We supply arm components to prosthetics clinics from a catalogue, and have nothing powered for adults who have lost the right hand below the elbow.
We want a myoelectric below-elbow prosthesis: a motor-driven right hand, a quick-release wrist and the socket that carries them.

1. 150 a year, in one medium adult size. Works cost at most 5,000 euros each, with tooling spread over the first 300.
2. Hand at most 210 mm from wrist face to middle fingertip, and 95 mm across the palm without the thumb. Complete arm at most 1.3 kg.
3. Each finger and the thumb bends on its own under power. Fingers close fully within 1.2 s.
4. Grip: 36.6 N between the thumb and two fingertips, 26.5 N between the thumb and the side of the index.
5. Carries 152 N hung from the bent fingers along the arm. Withstands 32 N on a finger's pad, 40 N on the thumb's pad, and 500 N pushed from the knuckles toward the wrist. Holding a grip or load draws no motor current.
6. A knock on a finger's back must not break it. An overloaded finger must fail in one cheap piece, and clinics must be able to change a finger themselves.
7. Wrist to the size our clinics use: 50 mm face, plug 40 mm across and 18 mm long. The wearer's other hand turns it and takes it off without tools. It holds against 2 N·m.
8. The residual limb is about 75 mm across below the elbow and ends 140 mm short of the wrist. Clinics adjust and trim the socket to the wearer.
9. Two skin electrodes from our stock control it: 27 x 18 x 9.5 mm, 5 to 9 V.
10. One charge lasts a 12-hour day with 400 grips. It charges off the body from our 5 V medical adapter (IEC 60601, 5.5 x 2.1 mm plug), and must be dead while plugged in.
11. Dry daily use. Dust and crumbs must stay out of the palm.

## Design

**What the loads ask of a finger**

The pinch asks 18.3 N of each of two fingers. The harder case is 32 N on the pad of the open middle finger. A finger that bends at two coupled joints moves its pad further than its plain length suggests: here the effective lever is about 145 mm, so the knuckle must hold 32 x 0.145 = 4.6 N·m. No 12 mm motor holds that all day, and holding may draw no current. The drive must lock itself.

**Where five motors fit**

A coreless gearmotor with enough power is 12 mm across and 35 mm long. The short fingers' first links are 36 mm long, so a motor there leaves no room for gearing. The finger motors go into the palm.

Cords on spools would be simple, but need a brake in each drive to hold a load. A screw needs none. A 4 x 0.9 mm screw has a lead angle of 4.8 degrees against about 6.6 degrees of friction when greased, so it locks.

In line, screw housing and motor would reach 60 + 35 = 95 mm below the knuckle. The little finger has 84 mm above the base plate. I therefore fold the drive: the motor lies behind its screw and turns it through 29:31 spur gears, 12 mm between centres. Each drive is 15 mm wide, and the fingers stand 20 mm or more apart.

The thumb must meet both the fingertips and the index's side, so its root swings 68 degrees between two stops, with a sprung detent at each. The wearer swings it by hand, which saves a sixth drive. Its motor sits inside the thumb, so only thin wires cross the swing.

**Force from motor to fingertip**

- Finger motor: 82 mN·m through the gears is 88 mN·m at the screw. Then 2π x 0.088 / 0.0009 x 0.42 (thread) x 0.85 (gears, bearings, guide) gives about 215 N of pull.
- That pull acts on an arm of 10 mm in the full fist and 13.5 mm mid-way, so the knuckle gets 2.2 to 2.9 N·m.
- The 19 mm stroke at 1350 x 29/31 rpm takes 1.0 s without load.
- Thumb motor: a slower 18:1 stage gives 300 N on at least 10 mm, or 3.0 N·m. The pad's lever is under 100 mm.

The 4.6 N·m case puts about 430 N into the screw. An F4-10M thrust bearing rated at 700 N takes it, and an MR104 takes the side load.

**A finger that gives way in the right place**

The drive pin runs in a slot of the first link. A knock on the back folds the finger along the slot, and a torsion spring at the middle joint opens it again.

Between nut and finger sits a brass link with a window. Its two bars are 0.5 x 2.4 mm each, so it parts at 2.4 mm² x 400 MPa = 0.96 kN. The finger hangs on a knuckle post held by one M2 screw. With the back cover, that screw and the drive pin out, a clinic changes it. An inner finger needs its outer neighbour off first, as the drive pin is pressed out sideways.

A rod crosses each first link and bends the middle joint. At 32 N on the index's pad it carries about 32 x 40 / 4.4 = 290 N. With its 2.6 mm crank that is about 185 MPa in a 2 x 3.9 mm section. Acetal yields near 65 MPa, so the rods are 7075 aluminium.

**Carrying the hand's bending**

The knuckle block sits on a milled 7075 chassis behind the drives. A 2.5 mm plate alone would be limber, so two spars deepen its edges to 7.1 mm. The 500 N push acts 8 mm in front of the section's centre, and gives about 50 MPa beside the lower window. Set screws in the chassis stand behind the foot of each finger drive, so a push on the palm does not tip it.

**A wrist that turns and lets go**

A bayonet would couple at fixed angles and need a separate swivel. Twelve 3 mm balls in an all-round groove do both jobs: the hand turns on them, and comes off when a spring-loaded ring behind them is slid through 15 degrees by a thumbnail or coin. Four plungers click into 20 flutes and hold about 2.5 N·m before friction. A coaxial plug on the axis carries supply and signals, so no wire twists.

**Socket and battery**

The limb leaves a hollow of about 106 mm between wrist ring and liner. A 94 mm cradle with both cells fits there. One cell falls below the electrodes' 5 V; two in series give 6.0 to 8.4 V.

A laminated socket would be light, but costs hours of handwork. I mould both shells rotationally: 2.5 mm of stiff PA6 outside, and 3 mm of LDPE inside, which the clinic can warm and trim. They nest over 70 mm, which takes the bending.

**Processes that 300 arms can pay for**

Eight nylon shapes would need eight injection moulds, so they are sintered from PA12 powder. Knuckle block, posts and first links have sculpted or skewed shapes and are investment cast in A356, with only their fits machined. Pins, screws and wrist parts are turned. Pads and gaiter are compression moulded in NBR. All four fingers use the same drive design, and index and little finger share a first link and rod. Motors, bearings, cells, electrodes and connectors are bought.

**Wires and current**

No wires run in the fingers. Each motor has a five-wire lead to one board under the back cover; the thumb's has a slack loop under the gaiter. The controller squeezes with two motors at a time: 2 x 1.9 + 3 x 0.4 = 5 A, behind a 5 A fuse. On an empty pack at 6.0 V the fingers would take about 1.25 s to close, so below 7.0 V it takes no new grip and only opens the hand. The adapter's plug opens a contact in the gate loop of the supply transistor, which turns off hand and electrodes.

**Order of assembly**

Drives are built first and screwed to the knuckle block, then the chassis is added and its set screws run up. The thumb is built on the base plate, and the chassis is screwed to that. Wrist plug, board and gaiter follow, then the fingers, middle and ring first, so that each drive pin has a straight way in. Cover and wrist lock close the hand. In the forearm, switch and charge socket are plugged into the battery before it goes in.

**Check against the brief**

1. Cost: not costed; parts, tooling and work are to be quoted before release. Sintered nylon, shared finger parts and rotational moulding serve it.
2. Size: met, about 190 mm long and 84 mm across. Mass: estimated at 1,040 to 1,150 g, inside 1.3 kg; to be weighed.
3. Separate fingers: met. Closing: not shown. Without load it takes 1.0 s at 7.4 V and 1.0 x 7.4 / 7.0 = 1.06 s at the controller's limit of 7.0 V, which costs a little of the charge; the pack may then sag to 1.0 x 7.4 / 1.2 = 6.2 V before the 1.2 s are missed. But at the 0.4 A allowed in running, a motor turns about a fifth slower and takes 1.0 / 0.8 = 1.25 s even at 7.4 V. The running current has to be worked out, and a faster gear stage chosen if it is too high.
4. Pinch: two fingers, about mid-way and so at 2.8 N·m, on an estimated 106 mm give 53 N. Side grip: over 30 N. Both are worked out at 7.4 V and to be tested; on an empty pack the pinch would fall to about 43 N, still above its target, but the side grip would be sure of only 24 N, below its own; at the controller's limit of 7.0 V it keeps 30 x 7.0 / 7.4 = 28.4 N, less what the pack sags under the motor's current, so it is to be tested at that limit. They are pulses of 0.35 s, which the screws then hold; for good, a finger motor bears only 0.47 N·m at the knuckle.
5. Finger 32 N: met, 430 N against the bearing's 700 N. Push 500 N: met in the chassis, 50 MPa against 7075's yield of about 500 MPa. Thumb 40 N: met by estimate; its cranked rod yields first, near 95 N. Carried 152 N: the worst M2.5 block screw sees about 0.7 kN of its 1.5 kN; the socket's hold on the limb is to be tested. The two sleeve nuts press on the liner's LDPE with 152 / (2 x 5 x 3) = 5 MPa, about half its yield, so it may creep; wider sleeves have to be worked out. No motor current in holding: met by calculation while the greased thread's friction stays above about 0.073; to be tested.
6. Knock: the slot lets a finger fold, to be tested. Weak link: missed. It should part first from open to half closed, but in a tighter fist other pieces may go first, and above 700 N the thrust bearing may already be dented. The link's bars must be thinned to part below 700 N, yet not yield at the 430 N of the pad's load, nor tire from keeping the nut from turning at each grip; their size, and whether they then go first in a fist too, has to be worked out and tested. Finger change: met, with a small press for the drive pin. The thumb neither folds nor has a weak link. That stays open: the buyer has yet to say whether this need covers the thumb, which would then want a link that parts first.
7. Wrist: 50 mm face and 40 mm plug met. The plug's 40 mm part is 16.5 mm long, or 19 mm with its neck, and not 18; from where the clinics measure is to be asked, and plug and cup redrawn to it. Torque: 2.5 N·m against 2. Release at about 15 N, to be tested.
8. Socket: met in size, about 77 x 72 mm inside for the limb's 75 mm; fit is the clinic's work.
9. Electrodes: met on voltage. Their snap-in rim is to be checked on samples.
10. Charge: 12 h x 60 mA + 400 x 2.6 mAh = 1.8 Ah of 2.2 Ah, to be tested down to the 7.0 V limit. Cells aged to four fifths hold only that 1.8 Ah, so a date for changing them has to be set. Dead while plugged in: met. Mains insulation rests on the adapter alone.
11. Dust: missed. The gaiter covers the palm but seals nothing, and the finger joints are open. The gaps along the back cover and at the slot of the thumb's rod, which leads down into the palm, need soft seals; their shape has to be worked out, and their drag and what they keep out are to be tested. A ring round a drive nut would lose it in the fist, where the nut sinks below the rim of its hole; a cap of 0.3 mm steel strip, glued to the floor of the nut's slot, closes the bore of each finger's nut instead. Whether its glue holds, and the screw's grease leaves its narrow air slits open, is to be tested.

**To be done next**

The model that follows has none of this yet.

1. Weak link: size it and pull samples. Holds up release.
2. Palm seals: draw and try them. Holds up release.
3. Wrist plug: ask from where its 18 mm are measured, and redraw plug and cup to it. Holds up release.
4. Closing time: work out the running current, and choose a faster gear stage if it is too high. Holds up release.
5. Sleeve nuts: work out wider sleeves for the liner. Holds up release.

design.py (build123d, millimetres) builds the pieces and their assembly, and ends with product, the parts list, where each made piece names the folder of its shop programs. Part 1 of 4:

FILE: design.py
"""Myoelectric below-elbow prosthesis: a five-motor right hand on a quick-release wrist and a two-shell socket."""
import cmath
import functools
import math

from build123d import *
from build123d.topology import SkipClean


# Frames. Arm and hand: origin in the wrist, z toward the fingers, x toward the thumb, y toward the back of the hand.
# Finger and thumb: origin in the pivot, x along the pin, z along the link; they close toward -y.
ARM_TILT, ARM_LEAN, WRIST_TURN, WRIST_HEIGHT = 15, 30, -24, 261.8

# Fits
RUN, PRESS, LEAD_IN = 0.04, 0.02, 0.3
PIVOT_D, PIN_D, STOP_D, DRIVE_PIN_D, ROD_PIN_D, PIN_STEP, BUSH_D = 3, 2, 3, 2.5, 3, 0.5, 6

# Fingers: knuckle x, y, z; fan; roll; proximal and distal length; how far it stands closed
FINGERS = {
    "index": (28.5, 2, 96, 2.5, -5, 36, 50, 8),
    "middle": (7.5, 5, 98, 0, 0, 44, 50, 8),
    "ring": (-14, 3, 97, -4.5, 4, 40, 44, 8),
    "little": (-34, -2, 92, -7, 8, 36, 39, 8),
}
FINGER_OPEN, FINGER_TRAVEL, TIP_BEND = -3, 90, 20
HORN_PIN, ROD_PIN = (6.3, 5.7), (-6.2, 4.2)  # y, z on the knuckle and on the distal link: the middle joint turns 100 to 103 degrees in the knuckle's 90
DRIVE_PIN, SLOT_END, SLOT_W = (-9, 10), (-8, 17), DRIVE_PIN_D + 0.1
KNUCKLE_W, KNUCKLE_R, HORN_R, HORN_BACK, HORN_SLOT_Z = 8, 4.4, 3.8, 12.6, 2.6
TENON_Y, TENON_L, TENON_R, TENON_END, TENON_SCREW_Z, TENON_PLAY = 2.5, 10, 2.2, -18.6, -15.8, 0.12
PROXIMAL_W, WAIST_W, CHANNEL_W, FORK_W = 16.8, 12.4, 8.4, 11.4
ROOT_R, FORK_R, BRIDGE_IN, BRIDGE_OUT = 5.5, 4.8, 5, 7
LEG_GUIDE, LEG_GUIDE_AT, LEG_GUIDE_HOLE = (4, 1, 5), 10, 1.5
DISTAL_LUG_W, DISTAL_LUG_R, SPRING_GAP, ROD_LUG_W, ROD_LUG_D, TIP_L = 10.9, 5, 6.9, 9.4, 7, 22
PAD_W, PAD_L, PAD_H, PAD_Y, PAD_Z, PEG_D, PEG_PITCH = 11.4, 19, 4, -1.8, 12.7, 3, 7
PAD_BEVEL, PAD_BEVEL_AT, PAD_PROUD = 50, 8, 1  # the flat on the pad's end, which meets the thumb's tip
NAIL_W, NAIL_FROM, NAIL_SUNK = 9.6, 7.5, 0.5
SIDE_PAD_W, SIDE_PAD_L, SIDE_PAD_X, SIDE_PAD_Z, SIDE_PAD_H = 6, 13, 4.8, 14.5, 2.1
ROD_T, ROD_W, ROD_EYE, ROD_KNEE, ROD_CRANKS, ROD_SLOT = 2, 3.9, 2.7, 7, (1.7, 2.6), 2.4
LINK_L, LINK_W, LINK_WALL, LINK_WAIST, LINK_WINDOW = 12, 4, 0.8, 2.4, (5.4, 3)
SHORT_PIN_L, HORN_PIN_L, DRIVE_PIN_L, LONG_PIN_L, THUMB_HEAD_D, THUMB_HEAD_H, THUMB_HEAD_HOLE = 6.8, 7, 12.5, 14.8, 5.2, 0.9, 2
SPRING_WIRE, SPRING_R, SPRING_TURNS, SPRING_PITCH, SPRING_LEG, SPRING_ROOF, SPRING_ROOM = 0.7, 3.7, 8, 0.72, 10, 4.2, 4.45

# Drive, in the finger's frame; the thumb's has a housing, screw and nut of its own
SCREW_Y, MOTOR_Y = -11, 1
HOUSING_TOP, HOUSING_END, HOUSING_W, HOUSING_FRONT, HOUSING_BACK, HOUSING_R = -19, -60, 15, -17.5, -5.3, 6
FOOT_T, FOOT_R, FOOT_WAIST, SPIGOT_D, SPIGOT_H = 2.5, 6.3, -2.8, 9.5, 1.5
HOUSING_SCREWS, HOUSING_THREAD = [(-5.6, -7.5), (5.6, -7.5)], 5.8
NUT_D, NUT_TOP, NUT_L, NUT_THREAD_L, NUT_BORE, NUT_SLOT, NUT_SLOT_Z, NUT_WAY = 7.5, 2.4, 28, 8, 4.1, 4.2, -2.4, 7.9
NUT_CAP = (4, 6.6, 0.3, 1)  # width, length, thickness, corners; it clears the link's eye by 0.3 mm, and the screw's tip by 0.2 mm at the nut's stop
NUT_COLLAR_D, NUT_COLLAR_H, COLLAR_WAY, OPEN_STOP = 8.2, 1.5, 8.4, -27.2  # the collar meets the housing 0.6 mm past the open finger
SCREW_D, SCREW_PITCH, SCREW_TIP, COLLAR_D, COLLAR_H, SHOULDER_D, GEAR_SEAT, GEAR_GAP = 4, 0.9, -23.6, 7.5, 1.3, 5.4, 3, 1.5
BEARING_D, BEARING_W, BEARING_RACE, BEARING_SEAT, BEARING_Z = 10, 4, 5.8, 10.02, -58.3  # one seat for the MR104 ZZ and the F4-10M thrust bearing
BEARING_CLIP_D, BEARING_CLIP_BORE, BEARING_CLIP_T = 10.6, 8.2, 0.8
SPACER_T, SPACER_BORE, THUMB_STOP = 1, 8, -36.05  # the thumb's collar meets its housing half a degree past the open thumb
MODULE, PINION_TEETH, GEAR_TEETH, GEAR_W, BACKLASH = 0.4, 29, 31, 3, 0.04
GEAR_ROOM, GEAR_WALL, GEAR_COVER_H, GEAR_COVER_SCREWS = 0.3, 0.8, 5.7, [(-6, -4.4), (6, -4.4)]
MOTOR_D, MOTOR_L, MOTOR_PILOT, MOTOR_SHAFT, MOTOR_FLAT, MOTOR_HOLES = 12, 35, 5, 3, 1, 9

# Knuckle block: heights in each finger's frame, and where one station ends and the next begins
BAND_Z, LOBE_Z, LEDGE_Z, BAND_FRONT, LOBE_BOSS_D, LOBE_BOSS_H = -6, -14, -15.2, -4.8, 11, 0.6
HORN_RIB_H, HORN_RIB_LEAN, HORN_RIB_L = 0.5, 13, 26
STATION_EDGES = [50, 17.5, -2.5, -22.5, -50]
BAND_FLUTE_D, BAND_FLUTES = 5, [(-0.6, 84.4), (-0.2, 84.4), (-3.6, 82.8)]  # y, z
BLOCK_SCREWS, BLOCK_SEAT_Z, BLOCK_SCREW_Z, TENON_SEAT_Y, SUNK, COVER_THREADS = [(17.5, 9.5), (-2.5, 9.5), (-22.5, 7)], 80, 85, 10, 1, (4.6, 7.5)

# Palm rows: z, x from, x to, y from, y to, fullness, arch (drop 40 mm from the crown)
PALM = [(-3, -22, 21, -25, 25, 2, 0), (3, -25, 25, -25, 25, 2, 0), (10, -29.5, 31, -25, 24.5, 2.4, 0.5), (20, -34.5, 36.5, -23.5, 24.5, 3.2, 2.8),
        (35, -38.5, 39, -21, 25, 4, 4.4), (55, -40.5, 40, -18.5, 25.5, 4.5, 5.5), (70, -42, 40, -17.3, 23, 5, 6.4), (84, -43, 40, -16, 17.5, 5.5, 6.4),
        (92, -43, 40, -16, 16.5, 5.5, 6.4)]
PALM_CROWN, PALM_WALL, PALM_SLOPE = 5, 1.6, 3.5
COVER_TOP, COVER_BOTTOM, COVER_SPLIT, COVER_SKEW, GAITER_TOP, GAITER_DRAFT = 85, 16, -1.5, 5, 81, 4
LIP_W, LIP_T, LIP_TOP = 2.5, 1, 68
HOOK_Z, HOOK_W, HOOK_T, HOOK_BARB, COVER_PADS = 19, 8, 1.4, 0.7, (0, -40.45, 38.25, -14.35, 15.25, 5.5, 6.4)
BLOCK_PLAN, BLOCK_SPIGOT = (0, -43, 40, -16, 17.5, 5.5, 6.4), (0, -40.4, 38.2, -14.3, 15.2, 5.5, 6.4)
RIB_W, RIB_H, RIB_SLOPE, RIB_TOP, RIB_PITCH = 3, 0.9, 6, 72, 4.3
RIBS = [*((row, -48, 55) for row in range(6)), (6, -48, -3), (6, 28, 55), (7, -48, -7)]  # row, x from, x to
BUTTON_AT, BUTTON_W, BUTTON_L, BUTTON_TILT, BUTTON_TAIL = (-2, 24, 60.5), 19, 29, (8, 3), 7
# Thumb boot rings: centre, half axis toward the outside of the bend, half axis toward the thumb's back, fullness
BOOT = [(10, -7, 25, -13, -3, -17, 17, 2, -13, 2), (13.2, -20.1, 22.4, -15.6, -3.9, -18.6, 14.9, 3.1, -18.9, 2), (21.2, -31.6, 21.4, -11.4, -12, -15.6, 13.3, 2.8, -18.9, 2),
        (28.4, -33.8, 22.2, -9.2, -11.9, -12.3, 10.5, 0.9, -16.7, 2.4), (34.6, -35.2, 28.1, -7.4, -12, -6.6, 9, -1.9, -15.5, 2.9), (39.9, -37.5, 33.9, -6.4, -12.4, -2.8, 10.6, -3.3, -12.1, 3),
        (44.8, -38, 38.4, -4.8, -10.8, -0.5, 10.2, -4.1, -9.1, 2.5)]  # the collar is stretched by 5% on the thumb
# Folds: the place of each, counted in rings, half the width of its crest, and the width of a flank
BOOT_FOLDS = [(1.14, 0.07, 0.05), (1.7, 0.08, 0.05), (2.9, 0.12, 0.05), (3.95, 0.16, 0.06), (4.9, 0.18, 0.08)]
BOOT_WALL, BOOT_RIM, BOOT_RIM_H = 0.9, (5.62, 5.68), 0.6
BOOT_TILT = 22
# Height of the folds at every 30 degrees round the boot: they fade on its underside, and are highest on the side that the swing draws out
BOOT_PLEATS = [1.3, 1.3, 1.3, 0.9, 0.3, 0.3, 0.7, 2.2, 1.4, 0.7, 1, 1.3, 1.3]

# Chassis and board
BASE_Z, BASE_T, BASE_D, BASE_BORE = 3, 5, 46, 10
CHASSIS_Y, CHASSIS_T, CHASSIS_W, CHASSIS_TOP, POST_W, POST_FROM = 14, 2.5, 40, 65, 5, 56
FOOT_X, FOOT_W, FOOT_H, FOOT_FRONT, FOOT_SCREW_Y = 13, 6, 9, -5, (-1.5, 11)
POST_FRONT, POST_BACK, WINDOW_R, BOARD_BOSS, BOARD_THREAD, FOOT_THREAD, BLOCK_THREAD = 3, 3.5, 3.2, 5, 4, 6, 6.5
SPAR_W, SPAR_FRONT, SPAR_TOP = 5, 9.4, 61
TIE_HOLE, TIE_HOLE_D = (4.75, 13.4), 3.2
CHASSIS_WINDOWS = [(0, 24.2, 27, 14), (-1.2, 43, 11.4, 16), (0, 47, 24, 8)]  # x, z, width, height
STAY_D, STAY_EAR_W = 2.5, 6.4
BOARD_AT, BOARD_W, BOARD_L, BOARD_T = (0, 17.5, 37), 38, 40, 1
BOARD_HOLES = [(-16.5, -5), (16.5, -5), (-16.5, 9), (16.5, 9), (-16.5, -17)]
FINGER_PLUGS, THUMB_PLUG, REED_PLUG, BUTTON_PLUG, WRIST_HEADER = [(9 * k - 13.5, 16.4) for k in range(4)], (-8, -9.8), (0, -9.8), (-15.4, 2), (-4.5, -14.8)

# Thumb
SWING_AT, SWING_LATERAL, SWING_TRAVEL = (15, -26), -22, 68
THUMB_PIVOT, THUMB_LEAN, THUMB_RANGE = (20, 13.3), 37, [-7, 24]
THUMB_ANCHOR, THUMB_ROD_ANCHOR, THUMB_JOINT, THUMB_ROD_PIN, THUMB_BEND = (-9.5, -7), (-3.5, -5), (-5, 75), (2, -4.8), 38
YOKE_Z, YOKE_TOP, YOKE_R, SHELL_SCREW, SHELL_SCREW_HEAD = 4.5, 8, 3.7, (-14.8, 6.25), 3.8
WISHBONE_W, WISHBONE_R, WISHBONE_GAP, TAIL_L, TAIL_STEP, TAIL_TOP, WISHBONE_SLOT = 10, 3.6, 0.1, 17, -7.8, 28, (4.6, 16)
POST_D, POST_HEAD, POST_HEAD_H, POST_THREAD, POST_END, POST_SLOT = 7, 8.6, 1.5, 5, 0, (1.2, 0.8)
DETENT_R, DETENT_BALL, DETENT_SEAT, DETENT_SPRING_L, DETENT_WIRE, DETENT_PLUG, DETENT_THREAD = 12, 5, 3.8, 11, 1, 6, 6.6
DETENT_BORE, DETENT_PLATE_W, DETENT_PLATE_T, DETENT_POCKET_W, STOP_R, MAGNET_Z, MAGNET_D, MAGNET_T = 5.1, 7, 2, 7.3, 8, 11, 3, 1
THUMB_ROD_X, THUMB_ROD_W, THUMB_ROD_KNEE, THUMB_ROD_CRANK, THUMB_ROD_R, THUMB_ROD_HOOK = -8.8, 4.4, 57.5, 40, 8, 5  # the rod passes beside the drive and is cranked to the middle above it
THUMB_LUG_D, THUMB_EAR_R, THUMB_EAR_LEAN, THUMB_TONGUE, THUMB_TONGUE_R, THUMB_EARS = 4.8, 3.5, 2, 8, 4.1, 14.4
THUMB = [(2.5, -11.5, 11.5, -19.8, 6.6, 4, 0), (8, -11.5, 11.5, -19.8, 7.8, 3.6, 0), (16, -11.5, 11.5, -19.6, 8.6, 2.6, 0), (30, -11.5, 11.5, -19.4, 8.6, 2.5, 0), (46, -11.5, 11.5, -19.4, 8.8, 2.5, 0),
         (54, -11.2, 11.2, -19.2, 8.5, 2.3, 0), (62, -9.4, 9.4, -18, 4.2, 2.4, 0), (70, -7.7, 7.7, -16.6, 2.2, 2.7, 0), (80, -7.5, 7.5, -13, 1.6, 3, 0)]
THUMB_SHOULDERS = [(-20, -14), (-4, -1.6), (0, 1.3), (3, 1.4), (6, -2.2), (12, -10)]  # y, z from the tip's pin: where the shell ends on both sides of its ears
THUMB_HEEL, THUMB_TIP_ROOT = (-3, 15), [(-20, 9), (-3, 3.5), (10, -3)]  # y, z
THUMB_TIP = [(-3, -4.4, 4.4, -3, 3.9, 3, 0), (3, -7.4, 7.4, -8.6, 4.3, 3.8, 0), (8, -8.2, 8.2, -12.4, 4.3, 2.9, 0), (13, -8.5, 8.5, -12.6, 4.1, 2.45, 0), (19, -8.2, 8.2, -10, 4, 2.3, 0),
             (24, -7, 7, -6.8, 3.8, 2.2, 0), (27.2, -5, 5, -4, 2.8, 2.1, 0), (28.5, -2.6, 2.6, -2.2, 1.4, 2, 0), (28.9, -0.8, 0.8, -1, 0.2, 2, 0)]
THUMB_PAD_AT, THUMB_PAD_SEAM = (-5.5, 13), [(-20, 8), (-5.5, 8), (-5.5, 17), (1, 25.5), (10, 25.5)]  # y, z: the rubber covers the tip's face and its nose
THUMB_GROOVES, THUMB_GROOVE_PITCH, THUMB_GROOVE_W, THUMB_GROOVE_FLOOR, THUMB_GROOVE_SLANT = 40, 4.4, 2.6, 8.7, 38
THUMB_WINDOW, THUMB_WINDOW_X = [(-4.2, 6.5), (0.4, 8.5), (0.4, 19), (-4.2, 15.5)], -6  # y, z

# Quick-release wrist, 50 mm face
WRIST_D, PLUG_D, PLUG_BORE, PLUG_END, NECK_D, FLANGE_Z = 50, 40, 35, -18, 44, 1
CUP_TOP, CUP_D, CUP_RIM_D, CUP_FLOOR, CUP_END, SOCKET_TOP = -1.5, 46, 52.5, -18.5, -23, -3.5
BALL_D, BALL_HOLE, BALL_Z, BALLS, LOCK_BORE, LOCK_END, LOCK_TURN, LOCK_TAB_AT, LOCK_TAB_Z = 3, 3.1, -11.5, 12, 30, -16.5, 15, 35, -0.1
TAB_END, ARBOR_D, ARBOR_PRESS, ARBOR_PLAY = 24.5, 15.7, 0.08, 0.2
LOCK_SPRING_WIRE, LOCK_SPRING_R, LOCK_SPRING_TURNS, LOCK_SPRING_PITCH, LOCK_SPRING_BEND, LOCK_SPRING_LEGS = 1.6, 9, 3, 1.8, 2.5, (5.4, 2.8)
LOCK_SPRING_AT, LOCK_SPRING_Z, DOWEL_R, DOWEL_L, DOWEL_HOLE = 20, -14.6, 13, 26, 3.1
FLUTES, FLUTE_D, FLUTE_END, INDEX_AT, INDEX_Z, LOCK_NOTCH_W, LOCK_NOTCH_Z = 20, 3, -6.5, [-9, 81, 171, 261], -4.75, 10.6, -7.9
PLUNGER_D, PLUNGER_L, PLUNGER_BALL, PLUNGER_R, PLUNGER_SEAT_D, PLUNGER_SEAT_R = 5.5, 14, 4, 19.8, 6.3, 18.9
GROOVE_W, GROOVE_DEPTH, BALL_RACE_W, TIE_GROOVES, TIE_DEPTH = 2, 1.2, 2.3, (-18, -23), 0.5
LOCK_SLOT, LOCK_SLOT_W, LOCK_POCKET = 5.7, 2.1, 2.4
CAGE_BORE, CAGE_TOP, CAGE_HOLE, CAGE_FLOAT = 39, -8, 2.9, 0.2
WRIST_SCREW_R = 10.5
LAMINATION_D, LAMINATION_END, LAMINATION_FLANGE, LAMINATION_BORE, BOND_LINE = 49, -28, 2, 33, 0.15
STUD_AT, STUD_Z, STUD_THREAD, STUD_L, STUD_SEAT_R = -85, -10.5, 3, 6, 26  # the large screw under the thumb, in its raised collar
STUD_COLLAR_D, STUD_COLLAR_H, STUD_COLLAR_FLOOR, STUD_HOLE, STUD_RECESS = 9.5, 3.1, 1, 3.4, 6
RING_SCREW_Z, RING_SCREW_R, RING_SCREWS = -8, 26.4, [STUD_AT + 90 * k for k in (-1, 1, 2)]
COAX_D, COAX_PIN_D, COAX_DISC_D, COAX_DISC_T, COAX_BODY_D, COAX_END, CLIP_T, CLIP_GROOVE = 12, 7, 41, 2, 28, -26, 0.8, 42.6

# Socket rows, in the arm's frame
OUTER = [(-272, -22.5, 86.5, -42, 42, 2.3, 0), (-255, -27.5, 81, -42, 42, 2.3, 0), (-240, -31, 75, -42, 42, 2.3, 0), (-215, -35, 60, -42, 42, 2.2, 0), (-200, -37, 52, -42, 42, 2.1, 0),
         (-180, -39, 48.5, -41.5, 41.5, 2, 0), (-160, -40, 46.5, -41, 41, 2, 0), (-138, -41, 43.5, -40.5, 40.5, 2, 0), (-116, -42, 39.5, -39, 39, 2, 0),
         (-95, -42.5, 35.5, -37, 37, 2, 0), (-75, -40.5, 32, -35, 35, 2, 0), (-53, -37, 28.5, -32, 32, 2, 0), (-31, -32, 26.8, -29, 29, 2, 0),
         (-12, -27.1, 26.6, -27, 27, 2, 0), (0, -26.4, 26.4, -26.4, 26.4, 2, 0)]
# Rings of the inner socket, which fan round the elbow: x and z behind, x and z in front, half width, fullness
BRIM = [(29, -303, 94, -238, 42, 2.1), (22, -294, 85, -236, 37, 2.1), (17.5, -289.5, 78, -234, 32.8, 2.1), (11.5, -286.5, 74, -233, 31, 2.1), (1, -283, 71, -230, 35.5, 2.2),
        (-10, -276.5, 68, -227, 38.2, 2.3)]  # scrap, lip, waist, cup of the elbow
INNER = [*BRIM, (-21.5, -262, 64, -224, 39, 2.25), (-28, -240, 60, -219, 39.1, 2.2), (-32.2, -215, 54.6, -211, 39.2, 2.17), (-34.2, -200, 49, -200, 39.2, 2.1), (-35.6, -186, 46.2, -186, 38.8, 2),
         (-34.5, -174, 39, -174, 33.5, 2), (-32, -160, 28, -160, 28, 2), (-27, -146, 18, -146, 22, 2), (-18, -137.5, 8, -137.5, 13, 2), (-9.5, -134.5, -0.5, -134.5, 4.5, 2)]
OUTER_WALL, INNER_WALL = 2.5, 3
OUTER_TRIM = [(-45, -236), (-25, -246), (-5, -258), (14, -263.5), (29, -262.5), (41, -253), (45, -237), (43.5, -219), (41, -204), (45, -188), (60, -176)]  # x, z
INNER_TRIM = [(5, -294), (20, -290), (33, -283.5), (44.5, -276), (53, -268.5), (58, -259.5), (57.5, -248), (53, -238), (47, -224), (42.5, -212), (41.5, -201), (45.5, -188), (60, -177)]
ELBOW_SCREWS, PANEL_AT = [(-237, -108), (-237, 108)], (-143, 0)  # z, angle round the arm
PANEL_PITCH, PANEL_W, PANEL_PROUD, ELBOW_SUNK, ELBOW_FLAT = 14, 17, 0.2, 0.3, 8.2
SLEEVE_D, SLEEVE_L, SLEEVE_HEAD_D, SLEEVE_HEAD_H = 5, 3.4, 9, 0.8
SOCKET_SLANT = 0.3  # of the way along which the inner socket slides in
ELECTRODES, ELECTRODE, ELECTRODE_R = [(-158, -90), (-158, 90)], (18, 27, 9.5), 2.5
ELECTRODE_RIM, ELECTRODE_RIM_H, ELECTRODE_BEAD, ELECTRODE_BEAD_H, ELECTRODE_PLAY, ELECTRODE_BED_R = 1.5, 2.2, 0.4, 1.2, 0.3, 1
CELL, CELL_POCKET, CRADLE_X, CRADLE_TOP, CRADLE_WALL, CRADLE_BOSS, CRADLE_SCREW_X = (44, 7.5, 80), (45, 17), -3, LAMINATION_END, 1.6, 22, 19.5
CRADLE_RIM, CRADLE_RIM_T, CRADLE_FOOT_W, CRADLE_FEET = 6.5, 3.5, 8, [(-18.5, 58), (26, 52)]  # x and span of each pair of feet
POWER_BOARD_AT, POWER_BOARD, POWER_HOLES = (-3, -15, -100), (46, 36, 1.6), [(-19, -6), (19, 0)]
CELL_PADS, PANEL_PLUG, SWITCH_PLUG, OUTLET_PLUG, PLUG_PEG = (-2.1, -15), (16.5, -9.4), (-17, 14.6), (11, 9), 4.32

UP, DOWN = (Align.CENTER, Align.CENTER, Align.MIN), (Align.CENTER, Align.CENTER, Align.MAX)
CUT, KEEP = Mode.SUBTRACT, Mode.INTERSECT
BASE_TOP = BASE_Z + BASE_T
GEAR_Z, THRUST_Z = HOUSING_END - GEAR_GAP - GEAR_W, BEARING_Z + BEARING_W + COLLAR_H
THUMB_LIFT = SPACER_T + BEARING_W  # the room of the thumb's second thrust bearing
WISHBONE_Z, WISHBONE_TOP = BASE_TOP + WISHBONE_GAP, THUMB_PIVOT[1] + WISHBONE_R
BALL_R = (PLUG_BORE + BALL_D) / 2
BALL_RACE_D = 2 * BALL_R + BALL_D + 0.4
REED, REED_AT = (11, 2.6, 3), (11.5, -6.5, BASE_TOP)
FOOT_SCREWS = [(side * FOOT_X, y) for side in (-1, 1) for y in FOOT_SCREW_Y]


# ---------------------------------------------------------------- linkages
def turned(point, angle, about=(0, 0)):
    """A point of a link whose pivot lies at about, turned by angle."""
    p = complex(*point) * cmath.rect(1, math.radians(angle)) + complex(*about)
    return p.real, p.imag


def heading(a, b):
    return math.degrees(math.atan2(b[1] - a[1], b[0] - a[0]))


def meet(a, ra, b, rb):
    """Where a link of length ra from a meets one of length rb from b, left of the line from a to b."""
    d = math.dist(a, b)
    along = (ra * ra - rb * rb + d * d) / (2 * d)
    return turned((along, math.sqrt(ra * ra - along * along)), heading(a, b), a)


def rod_length(proximal):
    pin = turned(ROD_PIN, FINGER_OPEN, turned((0, proximal), FINGER_OPEN))
    return round(math.dist(HORN_PIN, pin), 1)


def lying(a, b):
    """The place of a link that runs along its z from pin a to pin b."""
    return Pos(0, *a) * Rot(heading(a, b) - 90, 0, 0)


def station(name):
    x, y, z, fan, roll = FINGERS[name][:5]
    return Pos(x, y, z) * Rot(0, fan, 0) * Rot(0, 0, roll)


def on_wishbone(point):
    """A point of the thumb's frame, as x and z of the wishbone."""
    return turned(point, -THUMB_LEAN, THUMB_PIVOT)


THUMB_ROD_END = turned(THUMB_ROD_PIN, THUMB_BEND, THUMB_JOINT)
WRIST_SCREWS = [turned((WRIST_SCREW_R, 0), 45 + 90 * k) for k in range(4)]
WRIST_DOWEL = turned((DOWEL_R, LOCK_SPRING_BEND - (LOCK_SPRING_WIRE + STOP_D) / 2), LOCK_SPRING_AT)
FLUTE_PLACES = [turned((PLUG_D / 2, 0), WRIST_TURN + INDEX_AT[0] + 360 * k / FLUTES) for k in range(FLUTES)]
STAYS = [(station(name) * Pos(0, MOTOR_Y, HOUSING_END + FOOT_T / 2 + 0.2)).position + Vector(0, FOOT_R, 0) for name in FINGERS]  # the back of each drive's foot
SWING_ENDS = (SWING_LATERAL, SWING_LATERAL - SWING_TRAVEL)
DETENT_SEATS = [turned((-DETENT_R, 0), a, SWING_AT) for a in SWING_ENDS]
SWING_STOPS = [turned((-STOP_R, side * (WISHBONE_W + STOP_D) / 2), a, SWING_AT) for a, side in zip(SWING_ENDS, (-1, 1))]


# ---------------------------------------------------------------- sculpted bodies
def eased(rows, steps, count):
    """Rows at even steps, on curves that pass through the given ones and never overshoot them."""
    rates = [[(v - u) / h for u, v in zip(a, b)] for a, b, h in zip(rows, rows[1:], steps)]
    slopes = [rates[0], *([2 * p * q / (p + q) if p * q > 0 else 0 for p, q in zip(a, b)] for a, b in zip(rates, rates[1:])), rates[-1]]
    out = []
    for i in range(count):
        s, k = i * sum(steps) / (count - 1), 0
        while k < len(steps) - 1 and s > steps[k]:
            s, k = s - steps[k], k + 1
        t, h = s / steps[k], steps[k]
        out.append([(1 + 2 * t) * (1 - t) ** 2 * a + t * (1 - t) ** 2 * h * p + t * t * (3 - 2 * t) * b + t * t * (t - 1) * h * q
                    for a, b, p, q in zip(rows[k], rows[k + 1], slopes[k], slopes[k + 1])])
    return out


def even(rows, count):
    return eased(rows, [math.hypot(b[0] - a[0], max(abs(v - u) for u, v in zip(a[1:5], b[1:5]))) for a, b in zip(rows, rows[1:])], count)


def oval(angle, fullness):
    """A point on the unit oval: 2 is a circle, 6 nearly a square."""
    c, s = math.cos(math.radians(angle)), math.sin(math.radians(angle))
    r = (abs(c) ** fullness + abs(s) ** fullness) ** (-1 / fullness)
    return r * c, r * s


def row_point(row, angle):
    z, x0, x1, y0, y1, fullness, arch = row
    u, v = oval(angle, fullness)
    x = (x0 + x1 + u * (x1 - x0)) / 2
    return Vector(x, (y0 + y1 + v * (y1 - y0)) / 2 - arch * ((x - PALM_CROWN) / 40) ** 2, z)


def hoop(points):
    return Wire([Edge.make_spline(points, periodic=True, parameters=list(range(len(points) + 1)))])


def lofted(grid, inset=0):
    """A solid through rings of points, each moved inward by inset."""
    rings, last, n = [], len(grid) - 1, len(grid[0])
    for i, ring in enumerate(grid):
        square = (ring[n // 3] - ring[0]).cross(ring[2 * n // 3] - ring[0]).normalized()
        moves = [(ring[(k + 1) % n] - ring[k - 1]).cross(grid[min(i + 1, last)][k] - grid[max(i - 1, 0)][k]).normalized() * -inset for k in range(n)]
        if i in (0, last):
            lift = sum(m.dot(square) for m in moves) / n
            moves = [m + square * (lift - m.dot(square)) for m in moves]
        rings.append(hoop([p + m for p, m in zip(ring, moves)]))
    return Solid.make_loft(rings)


def body(rows, inset=0, count=16, around=24, seam=90):
    """A smooth solid along z through rows."""
    return lofted([[row_point(row, seam + 360 * k / around) for k in range(around)] for row in even(rows, count)], inset)


def spot(rows, z, angle, inset=0):
    """A place on a body's surface: z points out of it, y along the body."""
    fine = even(rows, 600)
    k = min(range(1, 599), key=lambda i: abs(fine[i][0] - z))
    across = row_point(fine[k], angle + 1) - row_point(fine[k], angle - 1)
    out = across.cross(row_point(fine[k + 1], angle) - row_point(fine[k - 1], angle)).normalized()
    return Plane(row_point(fine[k], angle) - out * inset, across, out).location


@functools.cache
def palm(inset):
    return body(PALM, inset, 18, 40, 180)


@functools.cache
def boot(inside):
    """The bellows round the thumb's root, or the room in it. Hollow, flat-topped folds fan out from the inside of the bend."""
    fine, around, last = 20, 24, len(BOOT) - 1
    plain = [[Vector(r[:3]) + Vector(r[3:6]) * u + Vector(r[6:9]) * v for u, v in (oval(360 * k / around - 45, r[9]) for k in range(around))] for r in eased(BOOT, [1] * last, fine * last + 1)]
    pleats = [height for height, in eased([(height,) for height in BOOT_PLEATS], [1] * 12, around + 1)]
    land, rim = [0] * around, [BOOT_RIM_H] * around

    def frame(place, k):
        """A point of the plain sleeve, the way out of it, and the sleeve's length there for each ring."""
        n = min(int(place * fine), fine * last - 1)
        before, after = max(n - fine // 2, 0), min(n + fine // 2, fine * last)
        out = (plain[n][(k + 1) % around] - plain[n][k - 1]).normalized().cross(plain[after][k] - plain[before][k])
        return plain[n][k] + (plain[n + 1][k] - plain[n][k]) * (place * fine - n), out.normalized(), out.length * fine / (after - before)

    def ring(place, heights):
        points = [point + out * (heights[k] - BOOT_WALL * inside) for k in range(around) for point, out, _ in [frame(place, k)]]
        if not 0 < place < last:  # both ends are flat
            square = Vector(BOOT[round(place)][3:6]).cross(Vector(BOOT[round(place)][6:9])).normalized()
            level = sum(p.dot(square) for p in points) / around
            points = [p + square * (level - p.dot(square)) for p in points]
        return hoop(points)

    creases = [(0, land)]
    for place, crest, flank in BOOT_FOLDS:
        width = 1.6 * crest if inside else 2.8 * (crest + flank)
        top = [pleats[k] * math.tanh(width * frame(place, k)[2] / pleats[k]) for k in range(around)]  # a fold is lower where it is narrow
        section = [(-crest, land), (0, top), (crest, land)] if inside else [(-crest - flank, land), (-crest, top), (crest, top), (crest + flank, land)]
        creases += [(place + off, heights) for off, heights in section]
    creases += [(last + 0.2, land)] if inside else [(BOOT_RIM[0], land), (BOOT_RIM[1], rim), (last, rim)]
    hoops, bands = [ring(*crease) for crease in creases], []
    for (start, heights), (end, following), first, second in zip(creases, creases[1:], hoops, hoops[1:]):
        steps = math.ceil(4 * (end - start)) if heights is following is land else 1
        middle = [ring(start + (end - start) * k / steps, heights) for k in range(1, steps)]
        bands.append(Shell.make_loft([first, *middle, second]).face() if middle else Face.make_surface_from_curves(first.edge(), second.edge()))
    return Solid(Shell([Face(hoops[0]), *bands, Face(hoops[-1])]))


def side_prism(points, width):
    """A polygon in y and z, drawn out along x to both sides."""
    return Solid.extrude(Face(Wire.make_polygon([(-width / 2, *p) for p in points])), (width, 0, 0))


def above(height, draft=0):
    """All above a plane that rises toward the thumb as the knuckles do."""
    return Solid.make_box(200, 200, 60, Plane((-100, -100, 0))).moved(Pos(0, 0, height) * Rot(draft, -PALM_SLOPE, 0))


def between(x0, x1, y0, y1, z0, z1):
    return Solid.make_box(x1 - x0, y1 - y0, z1 - z0, Plane((x0, y0, z0)))


def peg(d, start, way, length):
    return Solid.make_cylinder(d / 2, length, Plane(start, z_dir=way))


def cross_hole(d, at, width=40):
    return peg(d, (-width / 2, *at), (1, 0, 0), width)


def stepped_hole(d, at):
    """The two bearings of a stepped pin, the larger toward +x."""
    return [cross_hole(d, at), peg(d + PIN_STEP, (0, *at), (1, 0, 0), 20)]


def turned_solid(profile):
    """Diameters and heights, turned about z."""
    return Solid.revolve(Face(Wire.make_polygon([(d / 2, 0, z) for d, z in profile])), 360, Axis.Z)


def tapped(d, pitch, depth):
    """A blind tapped hole down from z = 0: the thread at its major diameter, then the drill's run-out and point."""
    core, end = d - pitch, -depth - 2 * pitch
    return turned_solid([(0, 0), (d, 0), (d, -depth), (core, -depth), (core, end), (0, end - 0.3 * core)])


def countersunk(d, depth, over=3, sunk=0):
    """The seat of an ISO 10642 screw whose head ends at z = 0; the cone runs on by sunk."""
    head, hole = 2.24 * d, round(1.1 * d + 0.04, 1)
    return turned_solid([(0, sunk + over), (head + 2 * sunk, sunk + over), (head + 2 * sunk, sunk), (hole, (hole - head) / 2), (hole, -depth), (0, -depth)])


def strap(points, width):
    """A face of even width along points, round at its ends and knees."""
    with BuildSketch(mode=Mode.PRIVATE) as sketch:
        for a, b in zip(points, points[1:]):
            with Locations(((a[0] + b[0]) / 2, (a[1] + b[1]) / 2)):
                SlotCenterToCenter(math.dist(a, b), width, rotation=heading(a, b))
    return sketch.sketch


def lathe_piece(profile):
    """A piece turned from diameters and heights."""
    with BuildPart() as piece:
        with BuildSketch(Plane.XZ):
            with BuildLine():
                Polyline([(d / 2, z) for d, z in profile], close=True)
            make_face()
        revolve(axis=Axis.Z)
    return piece.part


def radial(angle, radius, z):
    """A place on a cylinder about z, pointing outward."""
    return Rot(0, 0, angle) * Pos(radius, 0, z) * Rot(0, 90, 0)


# ---------------------------------------------------------------- socket
def trim_line(line):
    return Edge.make_spline([Vector(x, -60, z) for x, z in line])


def trim(line):
    """What is cut away beyond a trim line, seen from the side. The fitter buffs the edges round."""
    corners = [Vector(x, -60, z) for x, z in (line[-1], (110, line[-1][1]), (110, -320), (line[0][0], -320), line[0])]
    return Solid.extrude(Face(Wire([trim_line(line), *(Edge.make_line(a, b) for a, b in zip(corners, corners[1:]))])), (0, 120, 0))


def limb_point(ring, angle):
    back_x, back_z, front_x, front_z, half, fullness = ring
    u, v = oval(angle, fullness)
    return Vector((back_x + front_x + u * (front_x - back_x)) / 2, v * half, (back_z + front_z + u * (front_z - back_z)) / 2)


def limb_rings(rings, count):
    return eased(rings, [(limb_point(b, 120) - limb_point(a, 120)).length for a, b in zip(rings, rings[1:])], count)


def limb(rings, inset=0):
    """A smooth solid through rings that fan round the elbow."""
    return lofted([[limb_point(ring, 18 * k) for k in range(20)] for ring in limb_rings(rings, 48)], inset)


def limb_spot(z, angle, inset):
    """A place on the inner socket: z points out of it, y along it."""
    fine = limb_rings(INNER, 600)
    k = min(range(40, 560), key=lambda i: abs(limb_point(fine[i], angle).Z - z))
    across = limb_point(fine[k], angle + 1) - limb_point(fine[k], angle - 1)
    out = across.cross(limb_point(fine[k + 40], angle) - limb_point(fine[k - 40], angle)).normalized()
    return Plane(limb_point(fine[k], angle) - out * inset, across, out).location


ELBOW_SEATS, PANEL_SEAT = [spot(OUTER, *at, ELBOW_SUNK) for at in ELBOW_SCREWS], spot(OUTER, *PANEL_AT, -PANEL_PROUD)
JACK_SEAT, SWITCH_SEAT = (PANEL_SEAT * Pos(0, side * PANEL_PITCH / 2, 0) for side in (-1, 1))
ELECTRODE_SEATS = [limb_spot(*at, INNER_WALL + 2) for at in ELECTRODES]
STUD_SEAT = radial(STUD_AT, STUD_SEAT_R, STUD_Z)
SOCKET_FLATS = [(STUD_SEAT, STUD_COLLAR_D + 0.5), *((seat, ELBOW_FLAT) for seat in ELBOW_SEATS)]
SOCKET_HOLES = [(JACK_SEAT, 8.2), (SWITCH_SEAT, 6.2), (STUD_SEAT, STUD_HOLE), *((seat, 4.5) for seat in ELBOW_SEATS)]


def panel(inset):
    """A flat in the forearm's wall, on which switch, charge socket and their nuts bear."""
    outlines = [strap([(0, -PANEL_PITCH / 2), (0, PANEL_PITCH / 2)], PANEL_W + 2 * depth).face().outer_wire().moved(Pos(0, 0, -inset - depth)) for depth in (0, 4)]
    return Solid.make_loft(outlines, ruled=True).moved(PANEL_SEAT)


def forearm(inset):
    return body(OUTER, inset, 36, 16, 135) + panel(inset)


def make_outer_socket():
    with BuildPart() as socket:
        add(forearm(0))
        add(forearm(OUTER_WALL), mode=CUT)
        add(between(-99, 99, -99, 99, SOCKET_TOP, 20), mode=CUT)
        add(trim(OUTER_TRIM), mode=CUT)
        # Seat of the lamination ring
        Cylinder(LAMINATION_D / 2 + BOND_LINE, -LAMINATION_END, align=DOWN, mode=CUT)
        # Flats and holes for the screws, the charge socket and the switch
        for seat, d in SOCKET_FLATS:
            with Locations(seat):
                Cylinder(d / 2, 3, align=UP, mode=CUT)
        for seat, d in SOCKET_HOLES:
            with Locations(seat):
                Cylinder(d / 2, 12, mode=CUT)
        with Locations([radial(a, RING_SCREW_R, RING_SCREW_Z) for a in RING_SCREWS]):
            add(countersunk(2.5, 5, sunk=1.5), mode=CUT)
    return socket.part


def electrode_outline(margin):
    with BuildSketch(mode=Mode.PRIVATE) as sketch:
        RectangleRounded(ELECTRODE[0] + 2 * margin, ELECTRODE[1] + 2 * margin, ELECTRODE_R + margin)
    return sketch.sketch


def electrode_window():
    return electrode_outline(-RUN)


def electrode_band(*rows):
    """A solid round an electrode, through margins and heights."""
    return Solid.make_loft([electrode_outline(margin).face().outer_wire().moved(Pos(0, 0, z)) for margin, z in rows], ruled=True)


def liner(inset):
    """The inner socket's skin, with a flat bed for each electrode's rim."""
    wall = INNER_WALL - inset
    bed = electrode_band(*((ELECTRODE_RIM + ELECTRODE_BED_R + wall + depth / 4, ELECTRODE_RIM_H - depth) for depth in (-wall, 10)))
    bed = bed.fillet(ELECTRODE_BED_R + wall, bed.edges().group_by(Axis.Z)[-1])
    return limb(INNER, inset) + [bed.moved(seat) for seat in ELECTRODE_SEATS]


def make_inner_socket():
    """A pliant polyethylene liner. Its waist grips above the elbow and its lip flares off the skin; it nests in the outer socket over 70 mm, which takes the forearm's bending."""
    with BuildPart() as socket:
        add(liner(0))
        add(liner(INNER_WALL), mode=CUT)
        add(trim(INNER_TRIM), mode=CUT)
        for seat in ELECTRODE_SEATS:
            extrude(electrode_window().moved(seat), 10, both=True, mode=CUT)
        with Locations(ELBOW_SEATS):
            Cylinder(SLEEVE_D / 2, 20, mode=CUT)
    return socket.part


def make_battery_cradle():
    """Each cell is taped to one wall; the gap between them lets both swell by a tenth."""
    (width, depth), length = CELL_POCKET, CRADLE_BOSS + CELL[2] - 8
    with BuildPart() as cradle:
        with BuildSketch():
            RectangleRounded(width + 2 * CRADLE_WALL, depth + 2 * CRADLE_WALL, 3)
        extrude(amount=-length)
        # Four feet on a rim round the mouth stand 1 mm off the forearm's wall, and catch the battery in a fall; the leads pass between them
        with BuildSketch(Plane.XY.offset(-length)):
            RectangleRounded(width + 2 * CRADLE_RIM, depth + 2 * CRADLE_RIM, 3)
            for x, span in CRADLE_FEET:
                with Locations((x, 0)):
                    SlotOverall(span, CRADLE_FOOT_W, rotation=90)
        extrude(amount=CRADLE_RIM_T)
        with BuildSketch(Plane.XY.offset(-CRADLE_BOSS)):
            RectangleRounded(width, depth, 1.4)
        extrude(amount=-CELL[2], mode=CUT)
        # Two posts rise from the lid to the lamination ring's flange
        add(between(-30, 30, -15, 15, 2 - CRADLE_BOSS, 0), mode=CUT)
        with Locations([(side * CRADLE_SCREW_X - CRADLE_X, 0) for side in (-1, 1)]):
            Cylinder(3.6, CRADLE_BOSS, align=DOWN)
            Cylinder(1.15, 9, align=DOWN, mode=CUT)
        # Posts of the power board
        for x, y in POWER_HOLES:
            start = (x, POWER_BOARD_AT[1], POWER_BOARD_AT[2] + y - CRADLE_TOP)
            add(peg(5.4, start, (0, 1, 0), -POWER_BOARD_AT[1] - depth / 2 - 0.5))
            add(peg(1.7, start, (0, 1, 0), 5.7), mode=CUT)
    return cradle.part


def make_power_board():
    with BuildPart() as board:
        with BuildSketch():
            Rectangle(*POWER_BOARD[:2])
            with Locations(POWER_HOLES):
                Circle(1.35, mode=CUT)
            with Locations((PANEL_PLUG[0], PANEL_PLUG[1] - PLUG_PEG), (OUTLET_PLUG[0], OUTLET_PLUG[1] + PLUG_PEG)):  # pegs of the Micro-Fit 3.0 headers
                Circle(1.5, mode=CUT)
        extrude(amount=POWER_BOARD[2])
    return board.part


# ---------------------------------------------------------------- wrist
def groove(d, z, width=GROOVE_W, depth=GROOVE_DEPTH):
    """Four corners of a square groove in a diameter, from above."""
    return [(d, z + width / 2), (d - 2 * depth, z + width / 2), (d - 2 * depth, z - width / 2), (d, z - width / 2)]

def make_lamination_ring():
    """Bedded in epoxy, which also fills the widening gap round its tie grooves. Its flange carries the battery.."""
    floor = LAMINATION_END + LAMINATION_FLANGE
    with BuildPart() as ring:
        add(lathe_piece([(CUP_D, SOCKET_TOP - LEAD_IN), (CUP_D + 2 * LEAD_IN, SOCKET_TOP), (LAMINATION_D, SOCKET_TOP), *(p for z in TIE_GROOVES for p in groove(LAMINATION_D, z, depth=TIE_DEPTH)),
                         (LAMINATION_D, LAMINATION_END + LEAD_IN), (LAMINATION_D - 2 * LEAD_IN, LAMINATION_END), (LAMINATION_BORE, LAMINATION_END), (LAMINATION_BORE, floor), (CUP_D, floor)]))
        with Locations([radial(a, CUP_D / 2, RING_SCREW_Z) for a in RING_SCREWS]):
            Cylinder(1.4, 8, mode=CUT)
        with Locations(STUD_SEAT):
            Cylinder(STUD_HOLE / 2, 12, mode=CUT)
        for side in (-1, 1):
            add(peg(3.4, (side * CRADLE_SCREW_X, 0, LAMINATION_END), (0, 0, 1), LAMINATION_FLANGE), mode=CUT)
    return ring.part


STUD_COLLAR_OUTSIDE = [(STUD_COLLAR_D - 2, STUD_COLLAR_H), (STUD_COLLAR_D, STUD_COLLAR_H - 1), (STUD_COLLAR_D, 0)]


def make_stud_collar():
    """Spreads the load of the screw that keys the cup against the wrist's torque."""
    return lathe_piece([*STUD_COLLAR_OUTSIDE, (STUD_HOLE, 0), (STUD_HOLE, STUD_COLLAR_FLOOR), (STUD_RECESS, STUD_COLLAR_FLOOR), (STUD_RECESS, STUD_COLLAR_H)])


def make_wrist_cup():
    """The arm's half of the coupling: the balls of the plug lock in its groove, and its plungers click into the flutes of the mouth."""
    d = CUP_D - RUN
    with BuildPart() as cup:
        add(lathe_piece([(COAX_DISC_D, CUP_END), (d - 2 * LEAD_IN, CUP_END), (d, CUP_END + LEAD_IN), (d, SOCKET_TOP), (CUP_RIM_D, SOCKET_TOP), (CUP_RIM_D, CUP_TOP - 0.5), (CUP_RIM_D - 1, CUP_TOP),
                         (PLUG_D + 1, CUP_TOP), (PLUG_D, CUP_TOP - 1), *groove(PLUG_D, BALL_Z, BALL_RACE_W, (PLUG_D - BALL_RACE_D) / 2), (PLUG_D, CUP_FLOOR), (COAX_DISC_D, CUP_FLOOR),
                         *groove(COAX_DISC_D, CUP_FLOOR - COAX_DISC_T - 0.5, 1, (COAX_DISC_D - CLIP_GROOVE) / 2)]))
        with Locations([radial(a, CUP_D / 2, RING_SCREW_Z) for a in RING_SCREWS]):
            Cylinder(1.25, 8, mode=CUT)
        with Locations(STUD_SEAT):
            Cylinder(STUD_THREAD / 2, 16, mode=CUT)
        with Locations([(x, y, FLUTE_END) for x, y in FLUTE_PLACES]):
            Cylinder(FLUTE_D / 2, 8, align=UP, mode=CUT)
    return cup.part


def make_wrist_plug():
    """The hand's half of the coupling, with the 50 mm wrist face."""
    d, seat = PLUG_D - 2 * RUN, CAGE_BORE - RUN
    with BuildPart() as plug:
        add(lathe_piece([(COAX_D, BASE_Z), (WRIST_D - 2 * LEAD_IN, BASE_Z), (WRIST_D, BASE_Z - LEAD_IN), (WRIST_D, FLANGE_Z), (NECK_D, FLANGE_Z), (NECK_D, CUP_TOP), (d, CUP_TOP),
                         (d, CAGE_TOP), (seat, CAGE_TOP), (seat, PLUG_END + 0.8), (seat - 1.6, PLUG_END), (PLUG_BORE + 2 * LEAD_IN, PLUG_END), (PLUG_BORE, PLUG_END + LEAD_IN),
                         (PLUG_BORE, FLANGE_Z + 0.5), (COAX_D, FLANGE_Z + 0.5)]))
        with Locations([radial(360 * k / BALLS, BALL_R, BALL_Z) for k in range(BALLS)]):
            Cylinder(BALL_HOLE / 2, 6, mode=CUT)
        with Locations([radial(a, BALL_R, INDEX_Z) for a in INDEX_AT]):
            Cylinder(PLUNGER_D / 2, 6, mode=CUT)
        with Locations([radial(a, PLUNGER_SEAT_R, INDEX_Z) for a in INDEX_AT]):
            Cylinder(PLUNGER_SEAT_D / 2, 2, align=UP, mode=CUT)
        with Locations(WRIST_DOWEL):
            Cylinder(DOWEL_HOLE / 2, 10, mode=CUT)
        with Locations(WRIST_SCREWS):
            Cylinder(1.7, 10, mode=CUT)
        # Slot of the release tab
        with BuildSketch(Plane(radial(LOCK_TAB_AT - LOCK_TURN / 2, PLUG_BORE / 2 - 1, LOCK_TAB_Z))):
            SlotCenterToCenter(LOCK_SLOT, LOCK_SLOT_W, rotation=90)
        extrude(amount=6, mode=CUT)
    return plug.part


def make_ball_cage():
    """Its holes are smaller than the balls, which so stay in when the hand is off. It floats on the plug: the balls centre it and keep it on."""
    d, top, end = PLUG_D - 2 * RUN, CAGE_TOP - CAGE_FLOAT, PLUG_END + 1
    with BuildPart() as cage:
        add(lathe_piece([(CAGE_BORE, top), (d, top), (d, end + 1), (d - 2 * LEAD_IN, end), (CAGE_BORE, end)]))
        with Locations([radial(360 * k / BALLS, d / 2, BALL_Z) for k in range(BALLS)]):
            Cylinder(CAGE_HOLE / 2, 4, mode=CUT)
    return cage.part


LOCK_NOTCHES = [a + LOCK_TURN / 2 for a in INDEX_AT[:2]]
LOCK_SPRING_SEAT = Pos(0, 0, LOCK_SPRING_Z) * Rot(0, 0, LOCK_SPRING_AT)
LOCK_SPRING_HOLE = LOCK_SPRING_SEAT * Pos(PLUG_BORE / 2, -LOCK_SPRING_BEND, 0) * Rot(0, 90, 0)


def make_lock_ring():
    """Backs the balls."""
    d, top = PLUG_BORE - 2 * RUN, FLANGE_Z + 0.4
    with BuildPart() as ring:
        add(lathe_piece([(LOCK_BORE, top), (d - 2 * LEAD_IN, top), (d, top - LEAD_IN), (d, LOCK_END), (LOCK_BORE, LOCK_END)]))
        with Locations([radial(360 * k / BALLS + LOCK_TURN, d / 2, BALL_Z) for k in range(BALLS)]):
            Cylinder(LOCK_POCKET / 2, 8, mode=CUT)
        with Locations(radial(LOCK_TAB_AT, d / 2, LOCK_TAB_Z)):
            Cylinder(PIN_D / 2, 8, mode=CUT)
        with Locations(LOCK_SPRING_HOLE):
            Cylinder(LOCK_SPRING_WIRE / 2 + 0.1, 8, mode=CUT)
        # Four notches clear the plungers
        with Locations([Pos(0, 0, LOCK_NOTCH_Z) * Rot(0, 0, a) for a in LOCK_NOTCHES]):
            Box(PLUG_D, LOCK_NOTCH_W, 20, align=UP, mode=CUT)
    return ring.part


def make_lock_spring():
    """Holds the lock ring shut with 0.26 N m: one leg lies in the ring, the other behind the wrist's dowel, which runs on into the arbor's flange.."""
    height, bend = LOCK_SPRING_PITCH * LOCK_SPRING_TURNS, LOCK_SPRING_BEND
    with BuildPart() as spring:
        with Locations((0, 0, height / 2)):
            Cylinder(LOCK_SPRING_R + LOCK_SPRING_WIRE / 2 + 0.05, height + LOCK_SPRING_WIRE + 0.1)
            Cylinder(LOCK_SPRING_R - LOCK_SPRING_WIRE / 2 - 0.05, 2 * height, mode=CUT)
        for side, z, leg in zip((-1, 1), (0, height), LOCK_SPRING_LEGS):
            with BuildLine(Plane.XY.offset(z)) as path:
                RadiusArc((LOCK_SPRING_R, 0), (LOCK_SPRING_R + bend, side * bend), side * bend)
                Line((LOCK_SPRING_R + bend, side * bend), (LOCK_SPRING_R + bend + leg, side * bend))
            with BuildSketch(Plane((LOCK_SPRING_R, 0, z), z_dir=(0, side, 0))):
                Circle(LOCK_SPRING_WIRE / 2)
            sweep(path=path.wire())
    return spring.part


ARBOR_SEAT_Z, ARBOR_FLANGE_Z, COAX_SOCKET_END = LOCK_SPRING_Z - LOCK_SPRING_WIRE / 2 - 0.1, LOCK_END - ARBOR_PLAY, -15
ARBOR_OUTSIDE = [(ARBOR_D - 2 * LEAD_IN, LOCK_NOTCH_Z), (ARBOR_D, LOCK_NOTCH_Z - LEAD_IN), (ARBOR_D, ARBOR_SEAT_Z), (2 * LOCK_SPRING_R + 2, ARBOR_SEAT_Z), (2 * LOCK_SPRING_R + 2, ARBOR_FLANGE_Z),
                 (PLUG_BORE - 2 * RUN, ARBOR_FLANGE_Z), (PLUG_BORE - 2 * RUN, PLUG_END)]
ARBOR_BORE = [(COAX_D - 1 + 2 * LEAD_IN, LOCK_NOTCH_Z), (COAX_D - 1 - ARBOR_PRESS, LOCK_NOTCH_Z - LEAD_IN), (COAX_D - 1 - ARBOR_PRESS, COAX_SOCKET_END), (COAX_PIN_D + 2, COAX_SOCKET_END)]
ARBOR_MOUTH = [(COAX_D + 2, PLUG_END), (COAX_D + 0.6, COAX_SOCKET_END - 0.8), (COAX_PIN_D + 2, COAX_SOCKET_END - 0.8)]


def make_spring_arbor():
    """Its hub fills the lock spring's coil. Its flange closes the plug, keeps the lock ring in, and takes the dowel's end, so that the spring's leg is captive.."""
    with BuildPart() as arbor:
        add(lathe_piece(ARBOR_OUTSIDE + ARBOR_MOUTH + ARBOR_BORE[::-1]))
        add(peg(DOWEL_HOLE, (*WRIST_DOWEL, PLUG_END), (0, 0, 1), 3), mode=CUT)
    return arbor.part


TAB_PROFILE = [(0, LOCK_BORE / 2), (PIN_D - 2 * LEAD_IN, LOCK_BORE / 2), (PIN_D + PRESS, LOCK_BORE / 2 + LEAD_IN), (PIN_D + PRESS, TAB_END - LEAD_IN), (PIN_D - 2 * LEAD_IN, TAB_END), (0, TAB_END)]


def make_release_tab():
    """It lies sunk in the 2.5 mm groove between wrist face and cup, whose rims keep fingers, cuffs and straps off it. A thumbnail or a coin slides it with 15 N;
    once the hand has come out by 1 mm, the sunk balls hold the lock open.."""
    return lathe_piece(TAB_PROFILE)


# ---------------------------------------------------------------- palm
def base_outline():
    with BuildSketch(mode=Mode.PRIVATE) as sketch:
        Circle(BASE_D / 2)
        with Locations(SWING_AT):
            Circle(6.5)
        add(strap([(0, -18), SWING_STOPS[0], SWING_AT, SWING_STOPS[1], (14, -8)], 6.5))
        Polygon((0, -18), SWING_STOPS[0], SWING_AT, SWING_STOPS[1], (14, -8), align=None)
        offset(amount=3.5)
        offset(amount=-3.5)
    return sketch.sketch


def detent_track(width):
    """The arc that the detent's ball runs along."""
    with BuildSketch(mode=Mode.PRIVATE) as sketch:
        SlotArc(Edge.make_three_point_arc(DETENT_SEATS[0], turned((-DETENT_R, 0), sum(SWING_ENDS) / 2, SWING_AT), DETENT_SEATS[1]), width)
    return sketch.sketch


def make_detent_plate():
    """Hardened track with both seats. The ball presses with 58 N, and holds the thumb with 0.8 N m and its friction.."""
    with BuildPart() as plate:
        extrude(detent_track(DETENT_PLATE_W), DETENT_PLATE_T, dir=(0, 0, 1))
        with Locations(DETENT_SEATS):
            Cylinder(DETENT_SEAT / 2, 10, mode=CUT)
    return plate.part


def make_base_plate():
    with BuildPart() as plate:
        extrude(base_outline().moved(Pos(0, 0, BASE_Z)), BASE_T, dir=(0, 0, 1))
        for places, d in (([(0, 0)], BASE_BORE), (WRIST_SCREWS, 3), ([SWING_AT], POST_THREAD), ([*SWING_STOPS, WRIST_DOWEL], STOP_D)):
            with Locations(places):
                Cylinder(d / 2, 20, mode=CUT)
        with Locations([Pos(x, y, BASE_Z + 0.1) * Rot(180, 0, 0) for x, y in FOOT_SCREWS]):
            add(countersunk(3, 8), mode=CUT)
        extrude(detent_track(DETENT_POCKET_W).moved(Pos(0, 0, BASE_TOP)), DETENT_PLATE_T, dir=(0, 0, -1), mode=CUT)
    return plate.part


def eared(outline, stay):
    """An outline of the chassis with an ear that reaches behind an outer drive's foot."""
    edge = math.copysign(CHASSIS_W / 2, stay.X)
    with BuildSketch(mode=Mode.PRIVATE) as sketch:
        add(outline)
        add(strap([(edge, stay.Z), (stay.X, stay.Z)], STAY_EAR_W))
        fillet(sketch.vertices().sort_by_distance((edge, stay.Z))[:2], WINDOW_R)
    return sketch.sketch


def chassis_outline():
    """The back plate of the chassis with its three posts, in x and z."""
    half, foot, left, right = CHASSIS_W / 2, FOOT_X + FOOT_W / 2, BLOCK_SCREWS[2][0] - POST_W / 2, BLOCK_SCREWS[0][0] + POST_W / 2
    with BuildSketch(mode=Mode.PRIVATE) as sketch:
        Polygon((-foot, BASE_TOP), (foot, BASE_TOP), (half, BASE_TOP + FOOT_H), (right, CHASSIS_TOP), (left, CHASSIS_TOP), (left, POST_FROM), (-half, 48), (-half, BASE_TOP + FOOT_H), align=None)
        with Locations([(x, CHASSIS_TOP) for x, _ in BLOCK_SCREWS]):
            Rectangle(POST_W, BLOCK_SEAT_Z - CHASSIS_TOP, align=(Align.CENTER, Align.MIN))
        fillet([v for v in sketch.vertices() if abs(v.Y - CHASSIS_TOP) < 0.01 and left + 1 < v.X < right - 1], 3.5)
    return eared(eared(sketch.sketch, STAYS[0]), STAYS[3])


def chassis_windows():
    with BuildSketch(mode=Mode.PRIVATE) as sketch:
        for x, z, width, height in CHASSIS_WINDOWS:
            with Locations((x, z)):
                RectangleRounded(width, height, WINDOW_R)
    return sketch.sketch


def spar_outline():
    """Feet, posts, and the two spars that carry the hand's bending from one to the other."""
    half, toe, heel, instep = CHASSIS_W / 2, FOOT_X - FOOT_W / 2, FOOT_X + FOOT_W / 2, BASE_TOP + FOOT_H
    with BuildSketch(mode=Mode.PRIVATE) as sketch:
        Polygon((toe, BASE_TOP), (heel, BASE_TOP), (half, instep), (half, SPAR_TOP), (half - SPAR_W, SPAR_TOP), (half - SPAR_W, instep), (toe, instep), align=None)
        mirror(about=Plane.YZ)
        with Locations([(x, POST_FROM) for x, _ in BLOCK_SCREWS]):
            Rectangle(POST_W, BLOCK_SEAT_Z - POST_FROM, align=(Align.CENTER, Align.MIN))
        corners = [(half - SPAR_W, instep), (SPAR_W - half, instep), (-half, POST_FROM), (-half, SPAR_TOP)]
        fillet([sketch.vertices().sort_by_distance(corner)[0] for corner in corners], WINDOW_R)
    return eared(sketch.sketch, STAYS[3])
